**Background**

A clockmaker's workshop wants to sell a piece of jewellery to people who like the inside of a clock: a pendant built like a clock movement, worn on the chest with its wheels outward. It does not tell the time. Wearers will fidget with it, so it has to move under a finger and survive that. The workshop expects to sell 200 a year.

**Goals**

- At least five toothed wheels turn all the way round under a fingertip and overlap in depth, as in a real movement.
- The wheels do not rattle: end float is 0.05 to 0.15 mm.
- One sprung piece can be flicked with less than 2 N from a fingernail and returns by itself.
- It looks like clockwork: brass, steel, some blue and a red jewel.

**Constraints**

- Height with its hanging point: 90 mm at most. Thickness over everything: 14 mm at most. Mass: 60 g at most.
- It hangs on the customer's own cord or chain, whose end caps are 5 mm across and must pass through.
- It takes a 50 N tug on the cord. It takes a 50 N thumb on the broad parts of the front and on the back, and a 10 N fingertip on the small wheels, without a lasting bend.
- It is worn against skin and clothes, with sweat. Nothing stands proud of the surface that lies on the chest, and it must not snag a knitted jumper. Nickel release must pass EN 1811.
- Parts and labour cost 100 euros at most. The workshop cannot pay for dies or moulds, and one person assembles each pendant by hand.

The designer's answer:

**What the cord, the thumb and the skin ask**

Three loads matter. A 50 N tug goes from the cord into the face. A 50 N thumb presses on whatever is broad. A 10 N fingertip presses on small wheels. The back has to end in one plane, so every screw must stop inside it.

The height allows a disc of about 64 mm once the eye has its room, but mass closes the choice first. I take a disc of 55 mm and estimate 54 g. At 64 mm the area grows by (64/55)² = 1.35, which gives about 73 g.

**Wheels that ignore each other**

A meshing train is the obvious layout. It needs a matching tooth pitch in each pair and accurate centre distances, and grit in one wheel stops them all. The brief only asks that wheels turn and overlap, so each of the six runs alone. Their tips pass over one another at different heights, or miss each other in the same layer. The tightest pair, the top and coarse wheels, clears by 0.35 mm.

The great wheel is 31 mm across and stands 1.95 mm above the face, so the coarse wheel can run under its teeth. The escape wheel sits above the left wheel on the same screw. The sixth wheel lies behind the face, and its teeth stand 2.3 mm out of the lower right rim, where a thumb finds them.

**A thin face with a second plate behind it**

Tapping the screws into the brass face would need a thick plate. At 0.8 mm an M2.5 thread gets 0.8/0.45 = 1.8 turns. A thicker face alone would also leave the sixth wheel turning against the wearer's clothes. So the face stays at 0.8 mm, and a 1 mm brass rear plate covers that wheel and carries four clinch nuts.

The nuts are 1.5 mm high and a 0.5 mm steel sector lies on three of them, so the plates stand 2 mm apart. A shim ring fills the same layer on the fourth. The rear wheel turns in this gap.

**Hanging it without adding thickness**

The bail could lie behind the rear plate. That adds its 3 mm to a stack of 11.95 mm and gives 14.95 mm, which is too thick. Instead it lies beside the rear plate and fills the same 3 mm behind the face.

It is 304 stainless steel with a 5.6 mm eye. The cord pulls 6.3 mm to one side of its narrowest neck, which is 2.9 × 3 mm. Bending is 50 × 6.3 / 4.1 mm³ = 77 MPa, and with the direct pull about 82 MPa, against roughly 205 MPa at yield. A rivet and an M2 screw 14.8 mm from it clamp the bail to the face and stop it swivelling. A second M2 screw, 17.3 mm from the rivet, ties the bail to the bridge.

**Screws tight, wheels free**

A wheel clamped by its own screw cannot turn. Each wheel therefore runs on a 3.45 mm journal in a 3.5 mm bore, and the journal is 0.1 mm longer than the wheel is thick. The clamp load goes through the journal. Four journals are phosphor bronze bushes under screws; the top and rear wheels run on shoulder rivets.

**Bridge, lever and jewel**

A stainless bridge 1.2 mm thick crosses above the coarse wheel and holds a ruby clock jewel. The blued lever is slimmer, about 1.7 × 1.5 mm in its limbs over a path of some 42 mm. Treated as a beam clamped at both ends, it sees 50 × 42 / 8 = 260 Nmm, or about 440 MPa once its edges are bevelled. A thumb on the crank presses some 11.6 mm to one side of the line between the screws, and the twist and extra bending from that are still to be worked out. Annealed 304 would stay bent, so the lever is 420 steel, hardened and tempered. A small blued tab under one pillar repeats the colour.

**Something to flick**

A brass click pivots on a spoke of the great wheel. Its nose is stepped down into a window and rests against the rim. An extension spring of 0.3 mm wire pulls its tail at about 0.8 N/mm. Preload is 0.6 × 0.8 = 0.5 N, and about 1.8 N at the full swing of 45 degrees. The tail's arm is 2.3 mm and the nose's almost 9 mm, so the fingernail feels about 0.5 N.

**Making 200 without dies**

Flat pieces are laser cut and round ones turned from bar.

- The face and rear plate get their stipple and drilled holes on the mill. The face's seats are drilled in one set-up, because the gaps between teeth depend on them.
- Teeth of module 0.3 and 0.4 are narrower than their sheet is thick, so the great, top and left wheels are hobbed. To hold the cost, two hobs serve all three.
- The escape, coarse and rear wheels have bigger teeth that mesh with nothing, so the laser cuts them complete.
- The click is bent after cutting, with an inside radius of one thickness.
- The spring is coiled and looped on a wire former.
- Brass sheet is tumbled and lacquered, with the wheels' hubs masked.
- Each wheel is then measured at its hub, and its journal is turned 0.1 mm longer than that, to ±0.03 mm. The two stay together until assembly. The flange or the rivet's head makes up the length, so no bush gets shorter: two journals short by 0.05 mm each would bring the escape wheel's screw, which ends 0.1 mm inside the back, level with it.

**Bought parts**

Screws, clinch nuts, washers, the shim ring and the jewel are stock items. Screws of 8 and 10 mm end 0.1 to 0.55 mm inside the back and engage at least 1.95 mm of thread.

**Building from the front**

1. Press the nuts into the rear plate, and rivet on the rear wheel and two more rivets that act as posts.
2. Lay on the sector and shim ring, set the bail alongside, and cover them with the face.
3. Stand the two low bushes, the post and two pillars in their seats. Add the left and coarse wheels, then the tall bush, the escape wheel and its screw.
4. Fit the great wheel, with click and spring already on it, then its spacer, the lever and both screws.
5. Fit the tab, its pillar and its screw, which sets the bail's angle. Then rivet the top wheel through face and bail, its countersunk side up, to clear the corner under the rivet's head. The model still draws that side down.
6. Fit the last spacer and the bridge with its jewel. Each screw gets threadlocker.

**Check against the brief**

- Wheels: met. Six turn through 360 degrees, at several heights, and all but the top wheel pass over or under another, which makes the five asked for.
- End float of 0.05 to 0.15 mm: met by matching each journal to its wheel. It is drawn at 0.1 mm. I estimate that sheet and turning tolerances would spread it by 0.09 mm either way in unmatched parts, from 0.01 to 0.19 mm, past both limits. In a matched pair only the turning, at 0.03 mm, and the measuring, at 0.01 mm, are left, which gives 0.06 to 0.14 mm.
- Flick under 2 N with return: met, about 0.5 N.
- Clockwork look: met, with brass, steel, blued lever and tab, and a ruby.
- Height: met, 80.4 mm. Thickness: met, 11.95 mm, at the socket screw's head.
- Mass: met by estimate, 54 g; to be weighed.
- 5 mm end caps: met, through a 5.6 mm eye.
- 50 N tug: met in the bail, at 82 MPa in the neck; the riveted and screwed joint is to be pull-tested.
- 50 N thumb: to be tested, once the lever's sum includes its crank. The great wheel is the doubtful one. One 3 × 1.5 mm spoke taken alone sees 50 × 8.6 / 1.125 = 380 MPa, close to yield for hard brass, and more if the thumb presses nearer the teeth, so it relies on the rim to share the load. The rim's share has to be calculated before release; if it is too small, the spokes must be wider.
- 10 N fingertip: to be tested. The escape wheel's spokes see about 100 MPa, the rear wheel's up to 330 MPa when its tooth tips are pressed. A full thumb on the escape wheel, or a hard press on the click's nose, will bend them. The brief asks the escape wheel to bear only a fingertip, but the nose still needs a ledge under it or thicker sheet.
- Nothing proud of the back: to be tested. As drawn, rivets are flared flush and screws end inside, but the closest by only 0.1 mm. A stock screw's length can vary by more than that, so each back is felt over and a long screw shortened.
- Snagging: to be tested with a knitted cloth, above all at the rear wheel's exposed teeth.
- EN 1811: to be tested on the finished pendant.
- Fidgeting and sweat: not shown. The spring's loops and the journals need a long run of flicks and turns, the lacquer and bare hubs a soak in artificial sweat.
- 100 euros: not costed. Laser blanks, two hobs, stock fasteners and assembly from one side serve it; six matched journals add labour. Suppliers' prices and a timed build must settle the sum.

design.py (build123d, millimetres) builds the pieces and their assembly, and ends with product, the parts list, where each made piece names the folder of its shop programs. Its other words: bodies: what moves as one, the first standing still; joins: how the copies of a body hold; joints: a tree, each at 0 in the pose drawn; stops: copies that meet at the end of a range; springs: their two ends; order: each copy with the way it comes from, and how far; show: about six seconds of the product at work; in_place: wound, tied or threaded where it sits; yearly: how many are made in a year; spec: the ratings, loads, sizes and flows of such a product.

FILE: design.py
"""Clock-part pendant: six wheels that spin, a sprung click, a jewelled bridge and a lever on a stippled plate."""
from itertools import groupby
from math import acos, atan2, cos, degrees, dist, hypot, pi, radians, sin, sqrt, tan

from build123d import *


# Thicknesses
PLATE_T, REAR_T, SECTOR_T, BAIL_T, BRIDGE_T, LEVER_T, TAB_T, CLICK_T = 0.8, 1, 0.5, 3, 1.2, 1.5, 0.5, 0.8
WHEEL_T, GREAT_T, ESCAPE_T, END_PLAY = 0.8, 1.5, 1.2, 0.1  # the great and escape wheels stand high, with no plate close under their rims

# Clinch nuts M2 and M2.5, which lie between the plates; washers ISO 7089 M2; a shim ring DIN 988 that stands in for the sector
NUT_D, NUT_H, NUT_SHANK_D, NUT_SHANK_L = 6.3, 1.5, 4.2, 0.9
WASHER_D, WASHER_BORE, WASHER_T, SHIM_D, SHIM_BORE = 5, 2.2, 0.3, 8, 4
M2, M2_5, M2_CLOSE, M2_CLEAR, M2_5_CLOSE, M2_5_CLEAR = 2, 2.5, 2.1, 2.2, 2.6, 2.7

# Bushes, spacers and pillars. A bush's journal and spigot are of one size, as are a wheel's bore and its seat in the main plate
BORE_D, JOURNAL_D, SPIGOT_L, SECTOR_PLAY = 3.5, 3.45, PLATE_T + SECTOR_T - 0.1, 0.2
FLANGE_D, POST_FLANGE_D, LOW_FLANGE, TALL_FLANGE, POST_FLANGE = 5, 8, 0.55, 1.55, 1.95
JOURNAL_L, ESCAPE_JOURNAL_L, GREAT_JOURNAL_L = WHEEL_T + END_PLAY, ESCAPE_T + END_PLAY, GREAT_T + END_PLAY
LOW_BUSH, TALL_BUSH, POST_H = LOW_FLANGE + JOURNAL_L, TALL_FLANGE + ESCAPE_JOURNAL_L, POST_FLANGE + GREAT_JOURNAL_L
BORE_EDGE = 0.1  # each wheel's bore is countersunk to clear the corner at its journal's foot
SPACER_L, LONG_PILLAR_D, PILLAR_D, PILLAR_SEAT_D = 1.7, 3.6, 2.95, 3

# Shoulder rivets of the top and rear wheels
TOP_HEAD_D, RIVET_HEAD_H, HEAD_EDGE = 4.2, 0.75, 0.2
REAR_HEAD_D, RIVET_D, RIVET_SINK_D, HOLLOW_D, HOLLOW_L, FLARE_D = 6, 2.05, 3.4, 1.2, 1.1, 2.3

# Heights above the back of the pendant, where the rear plate and the bail lie flush
SECTOR_Z, FACE_Z = REAR_T + NUT_H, BAIL_T + PLATE_T
BRIDGE_LIFT, LEVER_LIFT = LOW_BUSH + SPACER_L, POST_H + SPACER_L
TOP_Z, REAR_Z, LOW_Z = FACE_Z + WASHER_T, REAR_T + WASHER_T, FACE_Z + LOW_FLANGE
GREAT_Z, ESCAPE_Z = FACE_Z + POST_FLANGE, FACE_Z + LOW_BUSH + TALL_FLANGE
BRIDGE_Z, LEVER_Z, PILLAR_L = FACE_Z + BRIDGE_LIFT, FACE_Z + LEVER_LIFT, PLATE_T + BRIDGE_LIFT

# Arbors and screws, from the middle of the plate
GREAT_AT, TOP_AT, LEFT_AT, COARSE_AT, LEVER_AT = (0.9, -8.5), (1.1, 23.2), (-18.4, 5.7), (10.5, 11.1), (16, 20.6)
REAR_AT = (14.6, -12.6)
REAR_RIVETS = [REAR_AT, (-3.5, -22.8), (-20, -12.5)]  # the rear wheel's, and two that are only pillars between the plates
BRIDGE_AT, TAB_AT = (-8.7, 8.9), (-1.8, 8.7)
ARBORS = [LEFT_AT, COARSE_AT, GREAT_AT]
NUTS = [*ARBORS, LEVER_AT]

# Hobbed wheels: teeth, module, profile shift, pressure angle. The top and left wheels share a hob
GREAT_GEAR = (78, 0.4, -1.3, 14.5)
TOP_GEAR = (54, 0.3, -1.6, 20)
LEFT_GEAR = (52, 0.3, 0.6, 20)
BACKLASH, ROOT_FILLET = 0.02, 0.5
COARSE_TEETH, COARSE_STAR = 15, ((7.7, 0.3), (4.8, 0.4))  # radius to the corner and its rounding, at tip and root
GREAT_TURN, TOP_TURN, LEFT_TURN, COARSE_TURN, REAR_TURN, ESCAPE_TURN = 47.5, 22, 6, 8, 2, 69
GREAT_RIM_R, GREAT_SPOKE_W, GREAT_HUB_FILLET, GREAT_RIM_FILLET, GREAT_WIDE_FILLET = 12.6, 3, 4.5, 0.8, 3
TOP_WINDOWS, TOP_WINDOW_D, TOP_WINDOW_R = 5, 3.3, 4.3
RIM_R, HUB_R, WAIST_R = 6.6, 3.2, 5.4  # the left and rear wheels' rim, their hub and the arc between two spokes
CROSSING_FILLET, ESCAPE_FILLET = 0.3, 0.15
REAR_TEETH, REAR_TIP_R, REAR_ROOT_R, REAR_TOOTH_W = 32, 10.5, 8.3, 0.8
ESCAPE_TEETH, ESCAPE_PHASE, ESCAPE_RIM_R, ESCAPE_RIM_W, ESCAPE_HUB_R, ESCAPE_SPOKE_W = 15, 8, 5.3, 0.8, 2.6, 1.1
ESCAPE_TOOTH = [(5, -0.45), (5.85, -0.35), (6.2, 0.45), (5, 0.35)]

# Main plate. An outline is a list of corners: x, y, radius
PLATE_R, EAR_R, EAR_ANGLES, RIM_BLEND = 27.5, 2.3, (140, 262, 350), 1.5
LEVER_EAR_R = 3
RIM_RECESS = [(-30, -9.5, 0), (-25.5, -3.6, 2), (-25.7, 1.8, 2), (-23, 4, 2), (-21.3, 17.5, 0), (-30, 17.5, 0)]
RIM_NOTCH = [(24, 20, 0), (21.3, 12.2, 1), (18, 12, 1.2), (20.3, -1.3, 1.1), (22.7, -1.1, 1.1), (22.9, 5.9, 2), (30, 5.9, 0)]
# The two cut-outs run on under the great wheel's spokes
KIDNEY = [(-16.8, -10.8, 1.6), (-13.8, -8.7, 1.6), (-11.8, -11.8, 1.5), (-8.7, -10.9, 2), (-8.4, -7.4, 2),
          (-3.9, -7, 2), (-1.4, -19.8, 1.6), (-8.5, -19.6, 8)]
LONG_SLOT = [(3.6, -19.3, 1.7), (7.2, -18.9, 1.7), (14.2, -2, 1.5), (10, 0.6, 1.5), (4.4, -7.5, 5)]
# Spare holes, pivot holes with oil sinks, and the stipple
SPARE_D, CENTRE_D, PIVOT_D, OIL_SINK_D = 2.2, 1.8, 1, 1.6
SPARE_HOLES = [(-15.6, 19.8), (-24.2, -5.6), (-17, -16.9), (-9.5, -22), (3.9, -24.7), (16.4, 6.3), (19.6, 15.1)]
PIVOT_HOLES = [(-18.7, -7.4), (-11, -8.8), (0.3, -13.3), (16.9, -2.7), (25.1, 4)]
DIMPLE_D, DIMPLE_POINT, DIMPLE_PITCH, DIMPLE_ANGLE, DIMPLE_MARGIN, PLAIN_R = 0.4, 120, 0.95, 16, 0.6, 3
DIMPLE_DEPTH = DIMPLE_D / 2 / tan(radians(DIMPLE_POINT / 2))

# Rear pieces: a circle, cut to these corners. The rear plate covers the nuts and the rear wheel
REAR_PLATE_R, REAR_ARM_W = 27, 8.4
REAR_PLATE = [(-23.2, 10.5, 4.5), (-13.6, 10.5, 4.5), (-12.5, -3, 5), (4, -3, 5), (7.5, 12, 0), (14, 12, 0),
              (15, -1, 5), (30, -5, 0), (30, -23.9, 0), (2, -23.9, 2), (0, -26, 2), (-30, -26, 0), (-30, -15, 0), (-23.2, 2, 5)]
SECTOR = [(12, 27, 0), (6.5, 12, 4), (8.5, 0, 4), (-2.3, -5.5, 3), (-2.3, -11.7, 3), (4.1, -11.7, 3), (4.1, -6.5, 0.6), (5.7, -6.5, 0.6),
          (7.9, -15.5, 0.6), (9.5, -15.5, 0.6), (12.3, -8, 2), (30, -8, 0), (30, 27, 0)]
# The rear plate is stippled where it lies behind the kidney, and has a spare hole there
PATCH_AT, PATCH_R, REAR_SPARE_AT = (-8.5, -14), 9, (-8.6, -16.6)

# Bail
EYE_AT, EYE_D, EYE_R, HOOK_R, FLANK_R = (-2.8, 45.9), 5.6, 5, 2.9, 4.5
BACK_ANGLE, THROAT_ANGLE = 21, -73  # where the back and the hook leave the boss
BAIL_SPUR, BAIL_HEEL, BAIL_THROAT = (8.2, 32.3), (9, 26.3), (2, 36.9)
BAIL_TAIL = [(4, 20), (1.1, 5.9), (-11.5, 6.1), (-11.5, 11.6), (-2.6, 11.6), (-2.6, 20), (-3.6, 27.5)]
BAIL_TAIL_R, BAIL_CORNER, BAIL_EDGE = 2.5, 0.6, 0.25

# Bridge and jewel
BRIDGE = [(-11.9, 9.2, 2.1), (-9.1, 5.9, 2.1), (0.8, 14.2, 0), (11.1, 7.6, 2.3), (13.7, 11.9, 2.3), (-0.5, 19.7, 3.7)]
JEWEL_AT, BOSS_AT, BOSS_R, BOSS_BLEND = (0, 15), (0.1, 14.7), 3.6, 1
JEWEL_D, JEWEL_T, JEWEL_SINK_D = 1.7, 0.5, 2.6
JEWEL_SEAT_D, JEWEL_SEAT_Z, JEWEL_HOLE_D, DRILL_POINT = 1.75, 0.35, 1.2, 118  # the stone rests on the drill's cone
PIN_HOLE_D, PIN_HOLES = 0.7, [(-2.25, 14.75), (2.25, 15.25), (-4.8, 11)]

# Cranked lever and tab
LEVER = [(14.6, 26.3, 3), (11.1, 21.3, 3), (20, 15.5, 2.2), (18.7, 9, 15), (17.5, -1.8, 6), (7.6, -1.6, 2.6), (5.5, -6, 1.8),
         (0.9, -6, 0), (2.1, -10.7, 0), (7.8, -6.7, 4), (9.4, -3.5, 1.5), (18.7, -3, 7.5), (21.1, 12, 20), (23.2, 20.5, 0.8)]
LEVER_HUB_R, LEVER_BLEND, LEVER_EDGE = 2.8, 3, 0.25
TAB_R, TAB_LOBE_AT, TAB_LOBE_R, TAB_BLEND = 2, (-3, 0.3), 1.6, 1

# Click, from its pivot with the nose along x; its pivot and the spring's anchor lie on two spokes of the great wheel
PIVOT_AT, ANCHOR_AT, CLICK_TURN, CLICK_SWING = (0, -10.5), (-7.5, 0), 22.5, 45
CLICK = [(8.9, -2.2, 0), (8.9, -0.2, 0.2), (3.2, 0, 8), (-2, 3.6, 1.35), (-3.7, 1.3, 1.35), (1.4, -2.7, 6), (5.5, -2.6, 1), (6.2, -2, 1)]
TAIL_AT, HOOK_HOLE_D, CLICK_BORE, CLICK_PLAY = (-1.6, 1.6), 0.9, 1.6, 0.15
STEP_X, STEP_DROP, STEP_ANGLE, STEP_R = 4.3, 0.9, 25, 0.8
PIN_HEAD_D, PIN_HEAD_H = 2, 0.4
PIN_SHOULDER_D, PIN_TAIL_D, PIN_PEEN_D, PIN_PEEN_H = 1.55, 1, 1.5, 0.3

# Extension spring
WIRE_D, COIL_R, COILS, COIL_PITCH, LEG_BEND_R, COIL_X = 0.3, 0.95, 12.5, 0.4, 0.9, 1.7
SPRING_STRETCH = 0.6  # it is drawn as made, this much shorter than it sits, so its loops lie in the edges of their holes
WHEEL_LOOP_R, CLICK_LOOP_R, WHEEL_LOOP, CLICK_LOOP = 1.3, 0.9, 318, 290  # radii and angles: each loop is closed against its leg

# Slotted screws: thread, head diameter, head height, height of its rim, slot width
CHEESE_HEAD, ROUND_HEAD, TRUSS_HEAD = (M2_5, 4.5, 1.8, 1.8, 0.6), (M2_5, 4.5, 1.7, 0.6, 0.8), (M2, 4.5, 1.2, 0.4, 0.6)
SHORT_SCREW, LONG_SCREW = 8, 10  # lengths

ON_BASE = (Align.CENTER, Align.CENTER, Align.MIN)
GREAT_PLACE = Location((*GREAT_AT, GREAT_Z), GREAT_TURN)
CLICK_PLACE = GREAT_PLACE * Location((*PIVOT_AT, GREAT_T), CLICK_TURN)
ANCHOR = (GREAT_PLACE * Pos(*ANCHOR_AT, GREAT_T / 2)).position
TAIL = (CLICK_PLACE * Pos(*TAIL_AT, CLICK_T / 2)).position


def polar(r, angle):
    return r * cos(radians(angle)), r * sin(radians(angle))


def rounded(corners):
    """A polygon with a radius of its own at each corner."""
    with BuildSketch() as shape:
        Polygon(*[corner[:2] for corner in corners], align=None)
        for x, y, radius in corners:
            if radius:
                fillet(shape.vertices().sort_by_distance((x, y, 0))[0], radius)
    face = shape.face()
    return face if face.normal_at().Z > 0 else -face


def sharp(sketch):
    """The corners of a sketch that are not yet blended."""
    def kinked(vertex):
        at = Vector(vertex)
        a, b = [edge.tangent_at(end) for edge in sketch.edges() for end in (0, 1) if (edge @ end - at).length < 1e-4]
        return a.cross(b).length > 0.05
    return sketch.vertices().filter_by(kinked)


def tip_radius(gear):
    teeth, module, shift, _ = gear
    return module * (teeth / 2 + 1 + shift)


def toothed(gear):
    """A disc with involute teeth, the first of them on x."""
    teeth, module, shift, pressure = gear
    alpha, tip = radians(pressure), tip_radius(gear)
    root, base = tip - 2.25 * module, module * teeth / 2 * cos(alpha)
    half_gap = (pi / 2 - 2 * shift * tan(alpha) + BACKLASH / module) / teeth - tan(alpha) + alpha

    def flank(r, side):
        roll = acos(min(base / r, 1))
        return polar(r, side * degrees(half_gap + tan(roll) - roll))

    with BuildSketch() as gap:
        with BuildLine():
            for side in (1, -1):
                ThreePointArc([flank(r, side) for r in (root, (root + tip) / 2, tip)])
            Line(flank(root, 1), flank(root, -1))
            Polyline(flank(tip, 1), (tip + module, 0), flank(tip, -1))
        make_face()
        fillet(gap.vertices().sort_by(Axis.X)[:2], ROOT_FILLET * module)
    with BuildSketch() as disc:
        Circle(tip)
        with PolarLocations(0, teeth, 180 / teeth):
            add(gap.sketch, mode=Mode.SUBTRACT)
    return disc.sketch


def crossing():
    """The four windows that leave a clock wheel its waisted spokes."""
    with BuildSketch() as windows:
        with PolarLocations(HUB_R + WAIST_R, 4):
            Circle(WAIST_R)
        Circle(RIM_R, mode=Mode.INTERSECT)
        fillet(windows.vertices(), CROSSING_FILLET)
    return windows.sketch


def wheel(outline, windows=None, thickness=WHEEL_T):
    with BuildPart() as part:
        with BuildSketch():
            add(outline)
            if windows:
                add(windows, mode=Mode.SUBTRACT)
        extrude(amount=thickness)
        with Locations(Rot(X=180)):
            CounterSinkHole(BORE_D / 2, BORE_D / 2 + BORE_EDGE, counter_sink_angle=90)
    return part.part


def dimple_rows(plate, centre=(0, 0), radius=PLATE_R + EAR_R):
    """The stipple within a circle, before its grid is turned: runs of points that keep clear of every edge and of the middle."""
    face = plate.faces().sort_by(Axis.Z)[-1]
    rim = [tuple(edge @ (k / count)) for edge in face.edges() for count in [int(5 * edge.length) + 1] for k in range(count + 1)]
    top, reach = rim[0][2], int((PLATE_R + EAR_R) / DIMPLE_PITCH)
    grid = [DIMPLE_PITCH * k for k in range(-reach, reach + 1)]

    def clear(place):
        point = tuple(Vector(*place, top).rotate(Axis.Z, DIMPLE_ANGLE))
        return (hypot(*place) > PLAIN_R and dist(point[:2], centre) < radius and face.is_inside(point)
                and min(dist(point, other) for other in rim) > DIMPLE_MARGIN)

    return [list(run) for y in grid for inside, run in groupby([(x, y) for x in grid], clear) if inside]


def stippled(plate, thickness, *patch):
    points = [point for row in dimple_rows(plate, *patch) for point in row]
    with BuildPart() as part:
        add(plate)
        with Locations(Location((0, 0, thickness - DIMPLE_DEPTH), DIMPLE_ANGLE)), Locations(*points):
            Cone(0, DIMPLE_D, 2 * DIMPLE_DEPTH, align=ON_BASE, mode=Mode.SUBTRACT)
    return part.part


def make_main_plate(stipple=True):
    ears = [polar(PLATE_R, angle) for angle in EAR_ANGLES]
    with BuildPart() as plate:
        with BuildSketch() as outline:
            Circle(PLATE_R)
            add([rounded(RIM_RECESS), rounded(RIM_NOTCH)], mode=Mode.SUBTRACT)
            with Locations(*ears):
                Circle(EAR_R)
            with Locations(LEVER_AT):
                Circle(LEVER_EAR_R)
            fillet(sharp(outline), RIM_BLEND)
            add([rounded(KIDNEY), rounded(LONG_SLOT)], mode=Mode.SUBTRACT)
        extrude(amount=PLATE_T)
        for d, places in ((SPARE_D, ears + SPARE_HOLES), (CENTRE_D, [(0, 0)]), (BORE_D, ARBORS), (PILLAR_SEAT_D, [BRIDGE_AT, LEVER_AT]),
                          (M2_CLOSE, [TAB_AT, TOP_AT])):
            with Locations(*places):
                Hole(d / 2)
        with Locations(*[(*at, PLATE_T) for at in PIVOT_HOLES]):
            CounterSinkHole(PIVOT_D / 2, OIL_SINK_D / 2, counter_sink_angle=90)
    return stippled(plate.part, PLATE_T) if stipple else plate.part


def make_rear_plate(stipple=True):
    with BuildPart() as plate:
        with BuildSketch() as outline:
            Circle(REAR_PLATE_R)
            add(rounded(REAR_PLATE), mode=Mode.INTERSECT)
            SlotCenterPoint((Vector(COARSE_AT) + Vector(LEVER_AT)) / 2, LEVER_AT, REAR_ARM_W)
            fillet(sharp(outline), RIM_BLEND)
        extrude(amount=REAR_T)
        for d, places in ((NUT_SHANK_D, NUTS), (SPARE_D, [REAR_SPARE_AT])):
            with Locations(*places):
                Hole(d / 2)
        with Locations(*[hanging(place, 0) for place in REAR_RIVETS]):
            CounterSinkHole(M2_CLOSE / 2, RIVET_SINK_D / 2, counter_sink_angle=90)
    return stippled(plate.part, REAR_T, PATCH_AT, PATCH_R) if stipple else plate.part


def make_rear_sector():
    with BuildPart() as sector:
        with BuildSketch() as outline:
            Circle(PLATE_R)
            add(rounded(SECTOR), mode=Mode.INTERSECT)
            with Locations(LEVER_AT):
                Circle(LEVER_EAR_R)
            fillet(sharp(outline), RIM_BLEND)
        extrude(amount=SECTOR_T)
        with Locations(COARSE_AT, GREAT_AT):
            Hole((BORE_D + SECTOR_PLAY) / 2)
        with Locations(LEVER_AT):
            Hole((PILLAR_SEAT_D + SECTOR_PLAY) / 2)
    return sector.part


def make_bail():
    with BuildPart() as bail:
        with BuildSketch() as outline:
            with BuildLine():
                boss = CenterArc(EYE_AT, EYE_R, BACK_ANGLE, 360 + THROAT_ANGLE - BACK_ANGLE)
                RadiusArc(boss @ 1, BAIL_THROAT, HOOK_R)
                FilletPolyline(BAIL_HEEL, *BAIL_TAIL, BAIL_THROAT, radius=BAIL_TAIL_R)
                RadiusArc(BAIL_HEEL, BAIL_SPUR, FLANK_R)
                Line(BAIL_SPUR, boss @ 0)
            make_face()
            fillet(sharp(outline), BAIL_CORNER)
        extrude(amount=BAIL_T, dir=(0, 0, 1))
        with Locations(EYE_AT):
            Hole(EYE_D / 2)
        chamfer(bail.edges().filter_by(GeomType.CIRCLE).filter_by(lambda edge: abs(edge.radius - EYE_D / 2) < 0.01), BAIL_EDGE)
        with Locations(BRIDGE_AT, TAB_AT):
            Hole(M2 / 2)
        with Locations(hanging(TOP_AT, 0)):
            CounterSinkHole(M2_CLOSE / 2, RIVET_SINK_D / 2, counter_sink_angle=90)
    return bail.part


def make_great_wheel():
    with BuildSketch() as windows:
        Circle(GREAT_RIM_R)
        with PolarLocations(0, 2, angular_range=180):
            Rectangle(3 * GREAT_RIM_R, GREAT_SPOKE_W, mode=Mode.SUBTRACT)
        for radius, corners in ((GREAT_WIDE_FILLET, lambda v: v.Y > GREAT_RIM_R / 2),
                                (GREAT_HUB_FILLET, lambda v: Vector(v).length < GREAT_SPOKE_W), (GREAT_RIM_FILLET, lambda v: True)):
            fillet(sharp(windows).filter_by(corners), radius)
    with BuildPart() as part:
        add(wheel(toothed(GREAT_GEAR), windows.sketch, GREAT_T))
        with Locations(PIVOT_AT):
            Hole(PIN_TAIL_D / 2)
        with Locations(ANCHOR_AT):
            Hole(HOOK_HOLE_D / 2)
    return part.part


def make_top_wheel():
    with BuildSketch() as windows:
        with PolarLocations(TOP_WINDOW_R, TOP_WINDOWS):
            Circle(TOP_WINDOW_D / 2)
    return wheel(toothed(TOP_GEAR), windows.sketch)


def make_left_wheel():
    return wheel(toothed(LEFT_GEAR), crossing())


def make_coarse_wheel():
    star = [(*polar(r, k * 180 / COARSE_TEETH), rounding) for k, (r, rounding) in enumerate(COARSE_STAR * COARSE_TEETH)]
    return wheel(rounded(star))


def make_rear_wheel():
    with BuildSketch() as outline:
        Circle(REAR_ROOT_R)
        with PolarLocations(REAR_ROOT_R, REAR_TEETH):
            SlotOverall(2 * (REAR_TIP_R - REAR_ROOT_R), REAR_TOOTH_W)
    return wheel(outline.sketch, crossing())


def make_escape_wheel():
    with BuildSketch() as outline:
        Circle(ESCAPE_RIM_R)
        Circle(ESCAPE_RIM_R - ESCAPE_RIM_W, mode=Mode.SUBTRACT)
        Circle(ESCAPE_HUB_R)
        with PolarLocations(0, 2, angular_range=180):
            Rectangle(2 * ESCAPE_RIM_R - ESCAPE_RIM_W, ESCAPE_SPOKE_W)
        fillet(sharp(outline), ESCAPE_FILLET)
        with PolarLocations(0, ESCAPE_TEETH, ESCAPE_PHASE):
            Polygon(*ESCAPE_TOOTH, align=None)
    return wheel(outline.sketch, thickness=ESCAPE_T)


def make_bridge():
    with BuildPart() as bridge:
        with BuildSketch() as outline:
            add(rounded(BRIDGE))
            with Locations(BOSS_AT):
                Circle(BOSS_R)
            fillet(sharp(outline), BOSS_BLEND)
        extrude(amount=BRIDGE_T)
        for d, places in ((M2_CLEAR, [BRIDGE_AT]), (M2_5_CLEAR, [COARSE_AT]), (PIN_HOLE_D, PIN_HOLES), (JEWEL_HOLE_D, [JEWEL_AT])):
            with Locations(*places):
                Hole(d / 2)
        with Locations((*JEWEL_AT, BRIDGE_T)):
            CounterSinkHole(JEWEL_SEAT_D / 2, JEWEL_SINK_D / 2, BRIDGE_T - JEWEL_SEAT_Z, counter_sink_angle=90)
        with Locations((*JEWEL_AT, JEWEL_SEAT_Z)):
            CounterSinkHole(JEWEL_HOLE_D / 2, JEWEL_SEAT_D / 2, counter_sink_angle=DRILL_POINT)
    return bridge.part

def make_cranked_lever():
    with BuildPart() as lever:
        with BuildSketch() as outline:
            add(rounded(LEVER))
            with Locations(GREAT_AT):
                Circle(LEVER_HUB_R)
            fillet(sharp(outline), LEVER_BLEND)
        extrude(amount=LEVER_T)
        chamfer(lever.edges().group_by(Axis.Z)[-1], LEVER_EDGE)
        with Locations(GREAT_AT):
            Hole(M2_5_CLEAR / 2)
        with Locations(LEVER_AT):
            Hole(M2_CLEAR / 2)
    return lever.part

def make_tab():
    with BuildPart() as tab:
        with BuildSketch() as outline:
            Circle(TAB_R)
            with Locations(TAB_LOBE_AT):
                Circle(TAB_LOBE_R)
            fillet(sharp(outline), TAB_BLEND)
        extrude(amount=TAB_T)
        Hole(M2_CLEAR / 2)
    return tab.part


def click_outline(stretch=0):
    """The click seen from above, its nose shaped to the great wheel's rim. The flat blank is longer by stretch."""
    with BuildSketch() as outline:
        add(rounded([(x + stretch * (x > STEP_X), y, radius) for x, y, radius in CLICK]))
        with Locations(Vector(stretch, 0) - Vector(PIVOT_AT).rotate(Axis.Z, -CLICK_TURN)):
            Circle(GREAT_RIM_R, mode=Mode.INTERSECT)
    return outline.sketch


def make_click():
    run, length = STEP_DROP / tan(radians(STEP_ANGLE)), 2 * CLICK[0][0]
    with BuildPart() as click:
        with BuildSketch(Plane.XZ):
            with BuildLine():
                FilletPolyline((-length, CLICK_T / 2), (STEP_X, CLICK_T / 2), (STEP_X + run, CLICK_T / 2 - STEP_DROP),
                               (length, CLICK_T / 2 - STEP_DROP), radius=STEP_R + CLICK_T / 2)
                offset(amount=CLICK_T / 2)
            make_face()
        extrude(amount=length, both=True)
        extrude(click_outline(), amount=2, both=True, mode=Mode.INTERSECT)
        Hole(CLICK_BORE / 2)
        with Locations(TAIL_AT):
            Hole(HOOK_HOLE_D / 2)
    return click.part


def loop_reach(loop_r, thickness):
    """From the middle of a hole to the centre of the loop that pulls on both its edges."""
    return HOOK_HOLE_D / 2 + sqrt((loop_r - WIRE_D / 2) ** 2 - (thickness / 2) ** 2) + SPRING_STRETCH / 2


def spring_seat():
    """Where the spring lies, its origin the centre of the great wheel's loop."""
    way, first, step = TAIL - ANCHOR, loop_reach(WHEEL_LOOP_R, GREAT_T), WHEEL_LOOP_R - CLICK_LOOP_R
    run = sqrt(way.X ** 2 + way.Y ** 2 - (2 * COIL_R) ** 2)
    level = run - first - loop_reach(CLICK_LOOP_R, CLICK_T)
    span = sqrt(level ** 2 + way.Z ** 2 - step ** 2)
    turn, tilt = atan2(way.Y, way.X) + atan2(2 * COIL_R, run), atan2(way.Z, level) - atan2(step, span)
    return Location(ANCHOR, degrees(turn)) * Pos(X=first) * Rot(Y=-degrees(tilt)), span


def spring_path():
    """Loop, leg, bend, coil, bend, leg and loop."""
    span, bend = spring_seat()[1], atan2(2 * pi * COIL_R, COIL_PITCH)
    run, drop = LEG_BEND_R * sin(bend), LEG_BEND_R * (1 - cos(bend))
    coil_plane = Plane((COIL_X, -COIL_R, WHEEL_LOOP_R - drop), x_dir=(0, 1, 0), z_dir=(1, 0, 0))
    coil = coil_plane * Edge.make_helix(COIL_PITCH, COILS * COIL_PITCH, COIL_R, lefthand=True)
    first, last = Vector(0, 0, WHEEL_LOOP_R), Vector(span, -2 * COIL_R, WHEEL_LOOP_R)
    start, end = coil @ 0 + (-run, 0, drop), coil @ 1 + (run, 0, drop)
    first_tip = first.rotate(Axis.Y, -WHEEL_LOOP)
    last_tip = last - (0, 0, CLICK_LOOP_R) + Vector(Z=CLICK_LOOP_R).rotate(Axis.Y, CLICK_LOOP)
    return [Edge.make_three_point_arc(first_tip, -first, first), Edge.make_line(first, start), Edge.make_tangent_arc(start, (1, 0, 0), coil @ 0),
            coil, Edge.make_tangent_arc(coil @ 1, coil % 1, end), Edge.make_line(end, last), Edge.make_tangent_arc(last, (1, 0, 0), last_tip)]


def make_spring():
    path = spring_path()
    with BuildPart() as spring:
        with BuildSketch(Plane(path[0] @ 0, z_dir=path[0] % 0)):
            Circle(WIRE_D / 2)
        sweep(path=Wire(path))
    return spring.part


def sleeve(bore, *steps, z=0):
    """A turned ring: the diameter and length of each step, from z up."""
    with BuildPart() as part:
        for d, length in steps:
            with Locations((0, 0, z)):
                Cylinder(d / 2, length, align=ON_BASE)
            z += length
        Hole(bore / 2)
    return part.part


def make_low_bush():
    """Its spigot, like those of the great post and the long pillar, locates in the main plate and in the sheet behind it."""
    return sleeve(M2_5_CLOSE, (JOURNAL_D, SPIGOT_L), (FLANGE_D, LOW_FLANGE), (JOURNAL_D, JOURNAL_L), z=-SPIGOT_L)


def make_great_post():
    return sleeve(M2_5_CLOSE, (JOURNAL_D, SPIGOT_L), (POST_FLANGE_D, POST_FLANGE), (JOURNAL_D, GREAT_JOURNAL_L), z=-SPIGOT_L)


def make_long_pillar():
    return sleeve(M2_CLOSE, (PILLAR_D, SPIGOT_L), (LONG_PILLAR_D, LEVER_LIFT), z=-SPIGOT_L)


def make_tall_bush():
    return sleeve(M2_5_CLOSE, (FLANGE_D, TALL_FLANGE), (JOURNAL_D, ESCAPE_JOURNAL_L))


def make_spacer():
    return sleeve(M2_5_CLOSE, (FLANGE_D, SPACER_L))


def make_short_pillar():
    """One stands on the tab; the bridge's passes through its seat in the main plate and stands on the bail."""
    return sleeve(M2_CLOSE, (PILLAR_D, PILLAR_L))


def turned(*profile):
    """A solid of revolution from (radius, z) points, which start and end on the axis."""
    with BuildPart() as part:
        with BuildSketch(Plane.XZ):
            Polygon(*profile, align=None)
        revolve(axis=Axis.Z)
    return part.part


def flat_head(d, z, height):
    return [(d / 2, z), (d / 2, z + height - HEAD_EDGE), (d / 2 - HEAD_EDGE, z + height), (0, z + height)]


def rivet(grip, head_d):
    """As set: the solid journal's shoulder, at z = 0, clamps the washer and the plates, and the hollow tail is flared into a countersink."""
    hollow = [(0, HOLLOW_L - grip), (HOLLOW_D / 2, HOLLOW_L - grip), (HOLLOW_D / 2, (FLARE_D - HOLLOW_D) / 2 - grip), (FLARE_D / 2, -grip)]
    return turned(*hollow, (RIVET_SINK_D / 2, -grip), (RIVET_D / 2, (RIVET_SINK_D - RIVET_D) / 2 - grip), (RIVET_D / 2, 0),
                  (JOURNAL_D / 2, 0), (JOURNAL_D / 2, JOURNAL_L), *flat_head(head_d, JOURNAL_L, RIVET_HEAD_H))


def make_top_rivet():
    return rivet(TOP_Z, TOP_HEAD_D)


def make_rear_rivet():
    """Its head lies against the main plate, and keeps the two plates apart where there is no nut."""
    return rivet(REAR_Z, REAR_HEAD_D)


def make_click_rivet():
    """As set: the shoulder leaves the click free, and the tail is peened under the wheel."""
    shoulder, under = CLICK_T + CLICK_PLAY, -GREAT_T
    return turned((0, under - PIN_PEEN_H), (PIN_TAIL_D / 2, under - PIN_PEEN_H), (PIN_PEEN_D / 2, under - PIN_PEEN_H / 2),
                  (PIN_PEEN_D / 2, under), (PIN_TAIL_D / 2, under), (PIN_TAIL_D / 2, 0), (PIN_SHOULDER_D / 2, 0),
                  (PIN_SHOULDER_D / 2, shoulder), *flat_head(PIN_HEAD_D, shoulder, PIN_HEAD_H))


def make_jewel():
    """A bought hole jewel, cemented in its seat in the bridge."""
    with BuildPart() as jewel:
        Cylinder(JEWEL_D / 2, JEWEL_T, align=ON_BASE)
        with Locations((0, 0, JEWEL_T + 0.8)):
            Sphere(1, mode=Mode.SUBTRACT)  # oil cup
        Hole(0.15)
    return jewel.part


def screw(d, head_d, head_h, rim_h, length, crown_d=0):
    with BuildPart() as part:
        with BuildSketch(Plane.XZ):
            with BuildLine():
                Polyline((0, head_h), (0, -length), (d / 2 - 0.3, -length), (d / 2, 0.3 - length), (d / 2, 0), (head_d / 2, 0), (head_d / 2, rim_h))
                if crown_d:
                    Line((0, head_h), (crown_d / 2, head_h))
                TangentArc((crown_d / 2, head_h), (head_d / 2, rim_h), tangent=(1, 0))
            make_face()
        revolve(axis=Axis.Z)
    return part.part


def make_slotted_screw(head, length):
    d, head_d, head_h, rim_h, slot_w = head
    flat = rim_h == head_h
    with BuildPart() as part:
        add(screw(d, head_d, head_h, rim_h - 0.2 * flat, length, flat * (head_d - 0.4)))
        with Locations((0, 0, head_h)):
            Box(head_d + 1, slot_w, head_h, mode=Mode.SUBTRACT)
    return part.part


def make_socket_screw():
    """ISO 7380 M2.5, for a 1.5 mm hexagon key."""
    with BuildPart() as part:
        add(screw(M2_5, 4.7, 1.4, 0.25, LONG_SCREW, 1.9))
        with BuildSketch(Plane.XY.offset(1.4)):
            RegularPolygon(1.5 / 2, 6, major_radius=False)
        extrude(amount=-1, mode=Mode.SUBTRACT)
    return part.part


def make_nut(d):
    """A clinch nut: its shank is pressed into the rear plate, and its body sets the gap between the plates."""
    return sleeve(d, (NUT_SHANK_D, NUT_SHANK_L), (NUT_D, NUT_H), z=-NUT_SHANK_L)


def at(place, z, turn=0):
    return Location((*place, z), turn)


def hanging(place, z, turn=0):
    return at(place, z, turn) * Rot(X=180)


if __name__ == "__main__":
    low_bush, spacer, short_pillar, large_nut = make_low_bush(), make_spacer(), make_short_pillar(), make_nut(M2_5)
    domed_screw, rear_rivet, washer = make_slotted_screw(TRUSS_HEAD, SHORT_SCREW), make_rear_rivet(), sleeve(WASHER_BORE, (WASHER_D, WASHER_T))
    assembly = Compound(children=[
        Pos(Z=BAIL_T) * make_main_plate(),  # Main plate-1
        Pos() * make_bail(),  # Bail-1
        Pos() * make_rear_plate(),  # Rear plate-1
        Pos(Z=SECTOR_Z) * make_rear_sector(),  # Rear sector-1
        GREAT_PLACE * make_great_wheel(),  # Great wheel-1
        at(TOP_AT, TOP_Z, TOP_TURN) * make_top_wheel(),  # Top wheel-1
        at(LEFT_AT, LOW_Z, LEFT_TURN) * make_left_wheel(),  # Left wheel-1
        at(LEFT_AT, ESCAPE_Z, ESCAPE_TURN) * make_escape_wheel(),  # Escape wheel-1
        at(COARSE_AT, LOW_Z, COARSE_TURN) * make_coarse_wheel(),  # Coarse wheel-1
        hanging(REAR_AT, REAR_Z + WHEEL_T, REAR_TURN) * make_rear_wheel(),  # Rear wheel-1
        Pos(Z=BRIDGE_Z) * make_bridge(),  # Bridge-1
        at(JEWEL_AT, BRIDGE_Z + JEWEL_SEAT_Z) * make_jewel(),  # Jewel-1
        Pos(Z=LEVER_Z) * make_cranked_lever(),  # Cranked lever-1
        at(TAB_AT, FACE_Z) * make_tab(),  # Tab-1
        CLICK_PLACE * make_click(),  # Click-1
        CLICK_PLACE * make_click_rivet(),  # Click rivet-1
        spring_seat()[0] * make_spring(),  # Spring-1
        *[at(place, FACE_Z) * low_bush for place in (LEFT_AT, COARSE_AT)],  # Low bush
        at(LEFT_AT, FACE_Z + LOW_BUSH) * make_tall_bush(),  # Tall bush-1
        at(GREAT_AT, FACE_Z) * make_great_post(),  # Great post-1
        at(COARSE_AT, FACE_Z + LOW_BUSH) * spacer,  # Spacer-1
        at(GREAT_AT, FACE_Z + POST_H) * spacer,  # Spacer-2
        at(BRIDGE_AT, BAIL_T) * short_pillar,  # Short pillar-1
        at(TAB_AT, FACE_Z + TAB_T) * short_pillar,  # Short pillar-2
        at(LEVER_AT, FACE_Z) * make_long_pillar(),  # Long pillar-1
        at(TOP_AT, TOP_Z) * make_top_rivet(),  # Top rivet-1
        *[at(place, REAR_Z) * rear_rivet for place in REAR_RIVETS],  # Rear rivet
        *[at(place, REAR_T) * washer for place in REAR_RIVETS],  # Washer
        at(TOP_AT, FACE_Z) * washer,  # Washer-4
        at(LEFT_AT, SECTOR_Z) * sleeve(SHIM_BORE, (SHIM_D, SECTOR_T)),  # Shim ring-1
        at(LEFT_AT, FACE_Z + LOW_BUSH + TALL_BUSH, 6) * make_slotted_screw(CHEESE_HEAD, SHORT_SCREW),  # Cheese head screw-1
        at(BRIDGE_AT, BRIDGE_Z + BRIDGE_T, 15) * domed_screw,  # Domed screw-1
        at(TAB_AT, FACE_Z + TAB_T + PILLAR_L, -28) * domed_screw,  # Domed screw-2
        at(COARSE_AT, BRIDGE_Z + BRIDGE_T, -37) * make_slotted_screw(ROUND_HEAD, SHORT_SCREW),  # Brass screw-1
        at(LEVER_AT, LEVER_Z + LEVER_T, 38) * make_slotted_screw(TRUSS_HEAD, LONG_SCREW),  # Lever screw-1
        at(GREAT_AT, LEVER_Z + LEVER_T) * make_socket_screw(),  # Socket screw-1
        at(LEVER_AT, REAR_T) * make_nut(M2),  # Small nut-1
        *[at(place, REAR_T) * large_nut for place in ARBORS],  # Large nut
    ])


def made(name, material, finish, **more):
    return {name: {"folder": name.lower().replace(" ", "_"), "material": material, "finish": finish, **more}}


def bought_screw(name, d, pitch, length, material, finish):
    return {"bought": f"{name} M{d} x {length}", "material": material, "finish": finish,
            "threads": [{"male": True, "d": d, "pitch": pitch, "from": [0, 0, 0], "to": [0, 0, -length]}]}


def put(*copies):
    return {"put": list(copies), "from": [0, 0, 1], "travel": 14}


def spin(name, place, z):
    return {"name": name, "type": "hinge", "on": "frame", "moves": name, "at": [*place, z], "axis": [0, 0, 1]}


def pressed(copy, newtons, place):
    return {"on": copy, "newtons": newtons, "way": [0, 0, -1], "at": list(place)}


TUG, THUMB, FINGERTIP = 50, 50, 10  # newtons; beside its screw's tall head, only a fingertip reaches the escape wheel's rim
BRASS, BRONZE, STEEL, HARD_STEEL = "brass C260", "phosphor bronze", "stainless steel 304", "stainless steel 420"
CLINCH_NUTS, BACK_RIVETS = ["Large nut-1", "Large nut-2", "Large nut-3", "Small nut-1"], ["Rear rivet-1", "Rear rivet-2", "Rear rivet-3"]
product = {
    "name": "Clock-part pendant",
    "yearly": 200,
    "pieces": {
        **made("Main plate", BRASS, "brass"), **made("Rear plate", BRASS, "brass"),
        **made("Bail", STEEL, "stainless steel"), **made("Rear sector", STEEL, "stainless steel"),
        **made("Great wheel", BRASS, "brass"), **made("Top wheel", BRASS, "brass"), **made("Left wheel", BRASS, "brass"),
        **made("Escape wheel", BRASS, "brass"), **made("Coarse wheel", BRASS, "brass"), **made("Rear wheel", BRASS, "brass"),
        **made("Bridge", STEEL, "stainless steel"),
        # Lever and tab are blued by heat
        **made("Cranked lever", HARD_STEEL, "#34466e steel"), **made("Tab", STEEL, "#7890bc steel"),
        **made("Click", BRASS, "brass"), **made("Spring", "stainless spring steel 301", "stainless steel", flexible=True),
        **made("Low bush", BRONZE, "bronze"), **made("Tall bush", BRONZE, "bronze"), **made("Great post", BRONZE, "bronze"),
        **made("Spacer", BRASS, "brass"), **made("Short pillar", BRASS, "brass"), **made("Long pillar", BRASS, "brass"),
        **made("Top rivet", STEEL, "stainless steel", set=True), **made("Rear rivet", STEEL, "stainless steel", set=True),
        **made("Click rivet", STEEL, "stainless steel", set=True),
        "Jewel": {"bought": f"clock hole jewel {JEWEL_D} x {JEWEL_T}", "material": "synthetic ruby", "finish": "#a0143c ruby", "grams": 0.01},
        "Cheese head screw": bought_screw("slotted cheese head screw ISO 1207", M2_5, 0.45, SHORT_SCREW, STEEL, "stainless steel"),
        "Domed screw": bought_screw("slotted truss head screw JIS B 1101", M2, 0.4, SHORT_SCREW, STEEL, "stainless steel"),
        "Lever screw": bought_screw("slotted truss head screw JIS B 1101", M2, 0.4, LONG_SCREW, STEEL, "stainless steel"),
        "Brass screw": bought_screw("slotted round head screw JIS B 1101", M2_5, 0.45, SHORT_SCREW, BRASS, "brass"),
        "Socket screw": {"bought": f"ISO7380 M2.5x{LONG_SCREW}", "finish": "stainless steel"},
        "Small nut": {"bought": "self-clinching nut M2, for 1 mm sheet", "material": STEEL, "finish": "stainless steel",
                      "threads": [{"male": False, "d": M2, "pitch": 0.4, "from": [0, 0, NUT_H], "to": [0, 0, -NUT_SHANK_L]}]},
        "Large nut": {"bought": "CLINCH M2.5", "finish": "stainless steel"},
        "Washer": {"bought": "ISO7089 M2", "finish": "stainless steel"},
        "Shim ring": {"bought": f"shim ring {SHIM_BORE} x {SHIM_D} x {SECTOR_T}, stainless, DIN 988", "material": STEEL, "finish": "stainless steel"},
    },
    "bodies": {
        "frame": ["Main plate-1"], "great": ["Great wheel-1", "Click rivet-1", "Spring-1"], "click": ["Click-1"], "top": ["Top wheel-1"],
        "left": ["Left wheel-1"], "escape": ["Escape wheel-1"], "coarse": ["Coarse wheel-1"], "rear": ["Rear wheel-1"],
    },
    "joins": [["Jewel-1", "Bridge-1", "glue"], ["Top rivet-1", "Bail-1", "stake"], ["Click rivet-1", "Great wheel-1", "stake"],
              *[[copy, "Rear plate-1", "stake"] for copy in BACK_RIVETS], *[[nut, "Rear plate-1", "press"] for nut in CLINCH_NUTS],
              # Their threads hold the six screws, and the glue is only threadlocker
              ["Cheese head screw-1", "Large nut-1", "glue"], ["Brass screw-1", "Large nut-2", "glue"], ["Socket screw-1", "Large nut-3", "glue"],
              ["Lever screw-1", "Small nut-1", "glue"], ["Domed screw-1", "Bail-1", "glue"], ["Domed screw-2", "Bail-1", "glue"]],
    "joints": [
        spin("great", GREAT_AT, GREAT_Z), spin("top", TOP_AT, TOP_Z), spin("left", LEFT_AT, LOW_Z),
        spin("escape", LEFT_AT, ESCAPE_Z), spin("coarse", COARSE_AT, LOW_Z), spin("rear", REAR_AT, REAR_Z),
        {"name": "click", "type": "hinge", "on": "great", "moves": "click", "at": CLICK_PLACE.position, "axis": [0, 0, 1], "range": [0, CLICK_SWING]},
    ],
    "stops": [{"joint": "click", "at": angle, "between": ["Click-1", "Great wheel-1"]} for angle in (0, CLICK_SWING)],
    "springs": [{"copy": "Spring-1", "from": ["great", ANCHOR], "to": ["click", TAIL]}],
    "order": [  # all from the front, on the rear plate and the bail, which lie side by side on the bench
        put("Rear plate-1"), put(*CLINCH_NUTS), put("Washer-1", "Washer-2", "Washer-3"), put("Rear wheel-1"), put(*BACK_RIVETS),
        put("Rear sector-1", "Shim ring-1", "Bail-1"), put("Main plate-1"),
        put("Low bush-1", "Low bush-2", "Great post-1", "Long pillar-1", "Short pillar-1"), put("Left wheel-1", "Coarse wheel-1"),
        put("Tall bush-1"), put("Escape wheel-1"), put("Cheese head screw-1"),
        {"group": "great", "steps": [put("Great wheel-1"), put("Click-1"), put("Click rivet-1"), {"put": ["Spring-1"], "in_place": "opened"}]},
        put("@great"), put("Spacer-2"), put("Cranked lever-1"), put("Socket screw-1", "Lever screw-1"),
        put("Tab-1"), put("Short pillar-2"), put("Domed screw-2"),  # this screw sets the bail's angle before its rivet is flared
        put("Washer-4"), put("Top wheel-1"), put("Top rivet-1"), put("Spacer-1"),
        {"group": "bridge", "steps": [put("Bridge-1"), put("Jewel-1")]},
        put("@bridge"), put("Domed screw-1", "Brass screw-1"),
    ],
    "show": [
        {"move": {"click": CLICK_SWING}, "seconds": 0.6}, {"move": {"click": 0}, "seconds": 0.2}, {"move": {"great": 360}, "seconds": 1.7},
        *[{"move": {name: 360}, "seconds": 0.7} for name in ("top", "coarse", "left", "escape", "rear")],  # no wheel drives another
    ],

    "spec": {"loads": [
        {"on": "Bail-1", "newtons": TUG, "way": [0, 1, 0], "at": [EYE_AT[0], EYE_AT[1] + EYE_D / 2, BAIL_T / 2]},
        pressed("Cranked lever-1", THUMB, (*LEVER[4][:2], LEVER_Z + LEVER_T)), pressed("Bridge-1", THUMB, (*BOSS_AT, BRIDGE_Z + BRIDGE_T)),
        pressed("Great wheel-1", THUMB, (GREAT_AT[0], GREAT_AT[1] - GREAT_RIM_R, GREAT_Z + GREAT_T)),
        pressed("Escape wheel-1", FINGERTIP, (LEFT_AT[0] - ESCAPE_RIM_R, LEFT_AT[1], ESCAPE_Z + ESCAPE_T)),
        pressed("Rear wheel-1", FINGERTIP, Vector(*REAR_AT, REAR_Z + WHEEL_T) + Vector(REAR_AT).normalized() * REAR_ROOT_R),
        pressed("Main plate-1", THUMB, (*polar(PLATE_R - EAR_R, EAR_ANGLES[1]), FACE_Z)),
        {"on": "Rear plate-1", "newtons": THUMB, "way": [0, 0, 1], "at": [*PATCH_AT, 0]},
    ]},
}
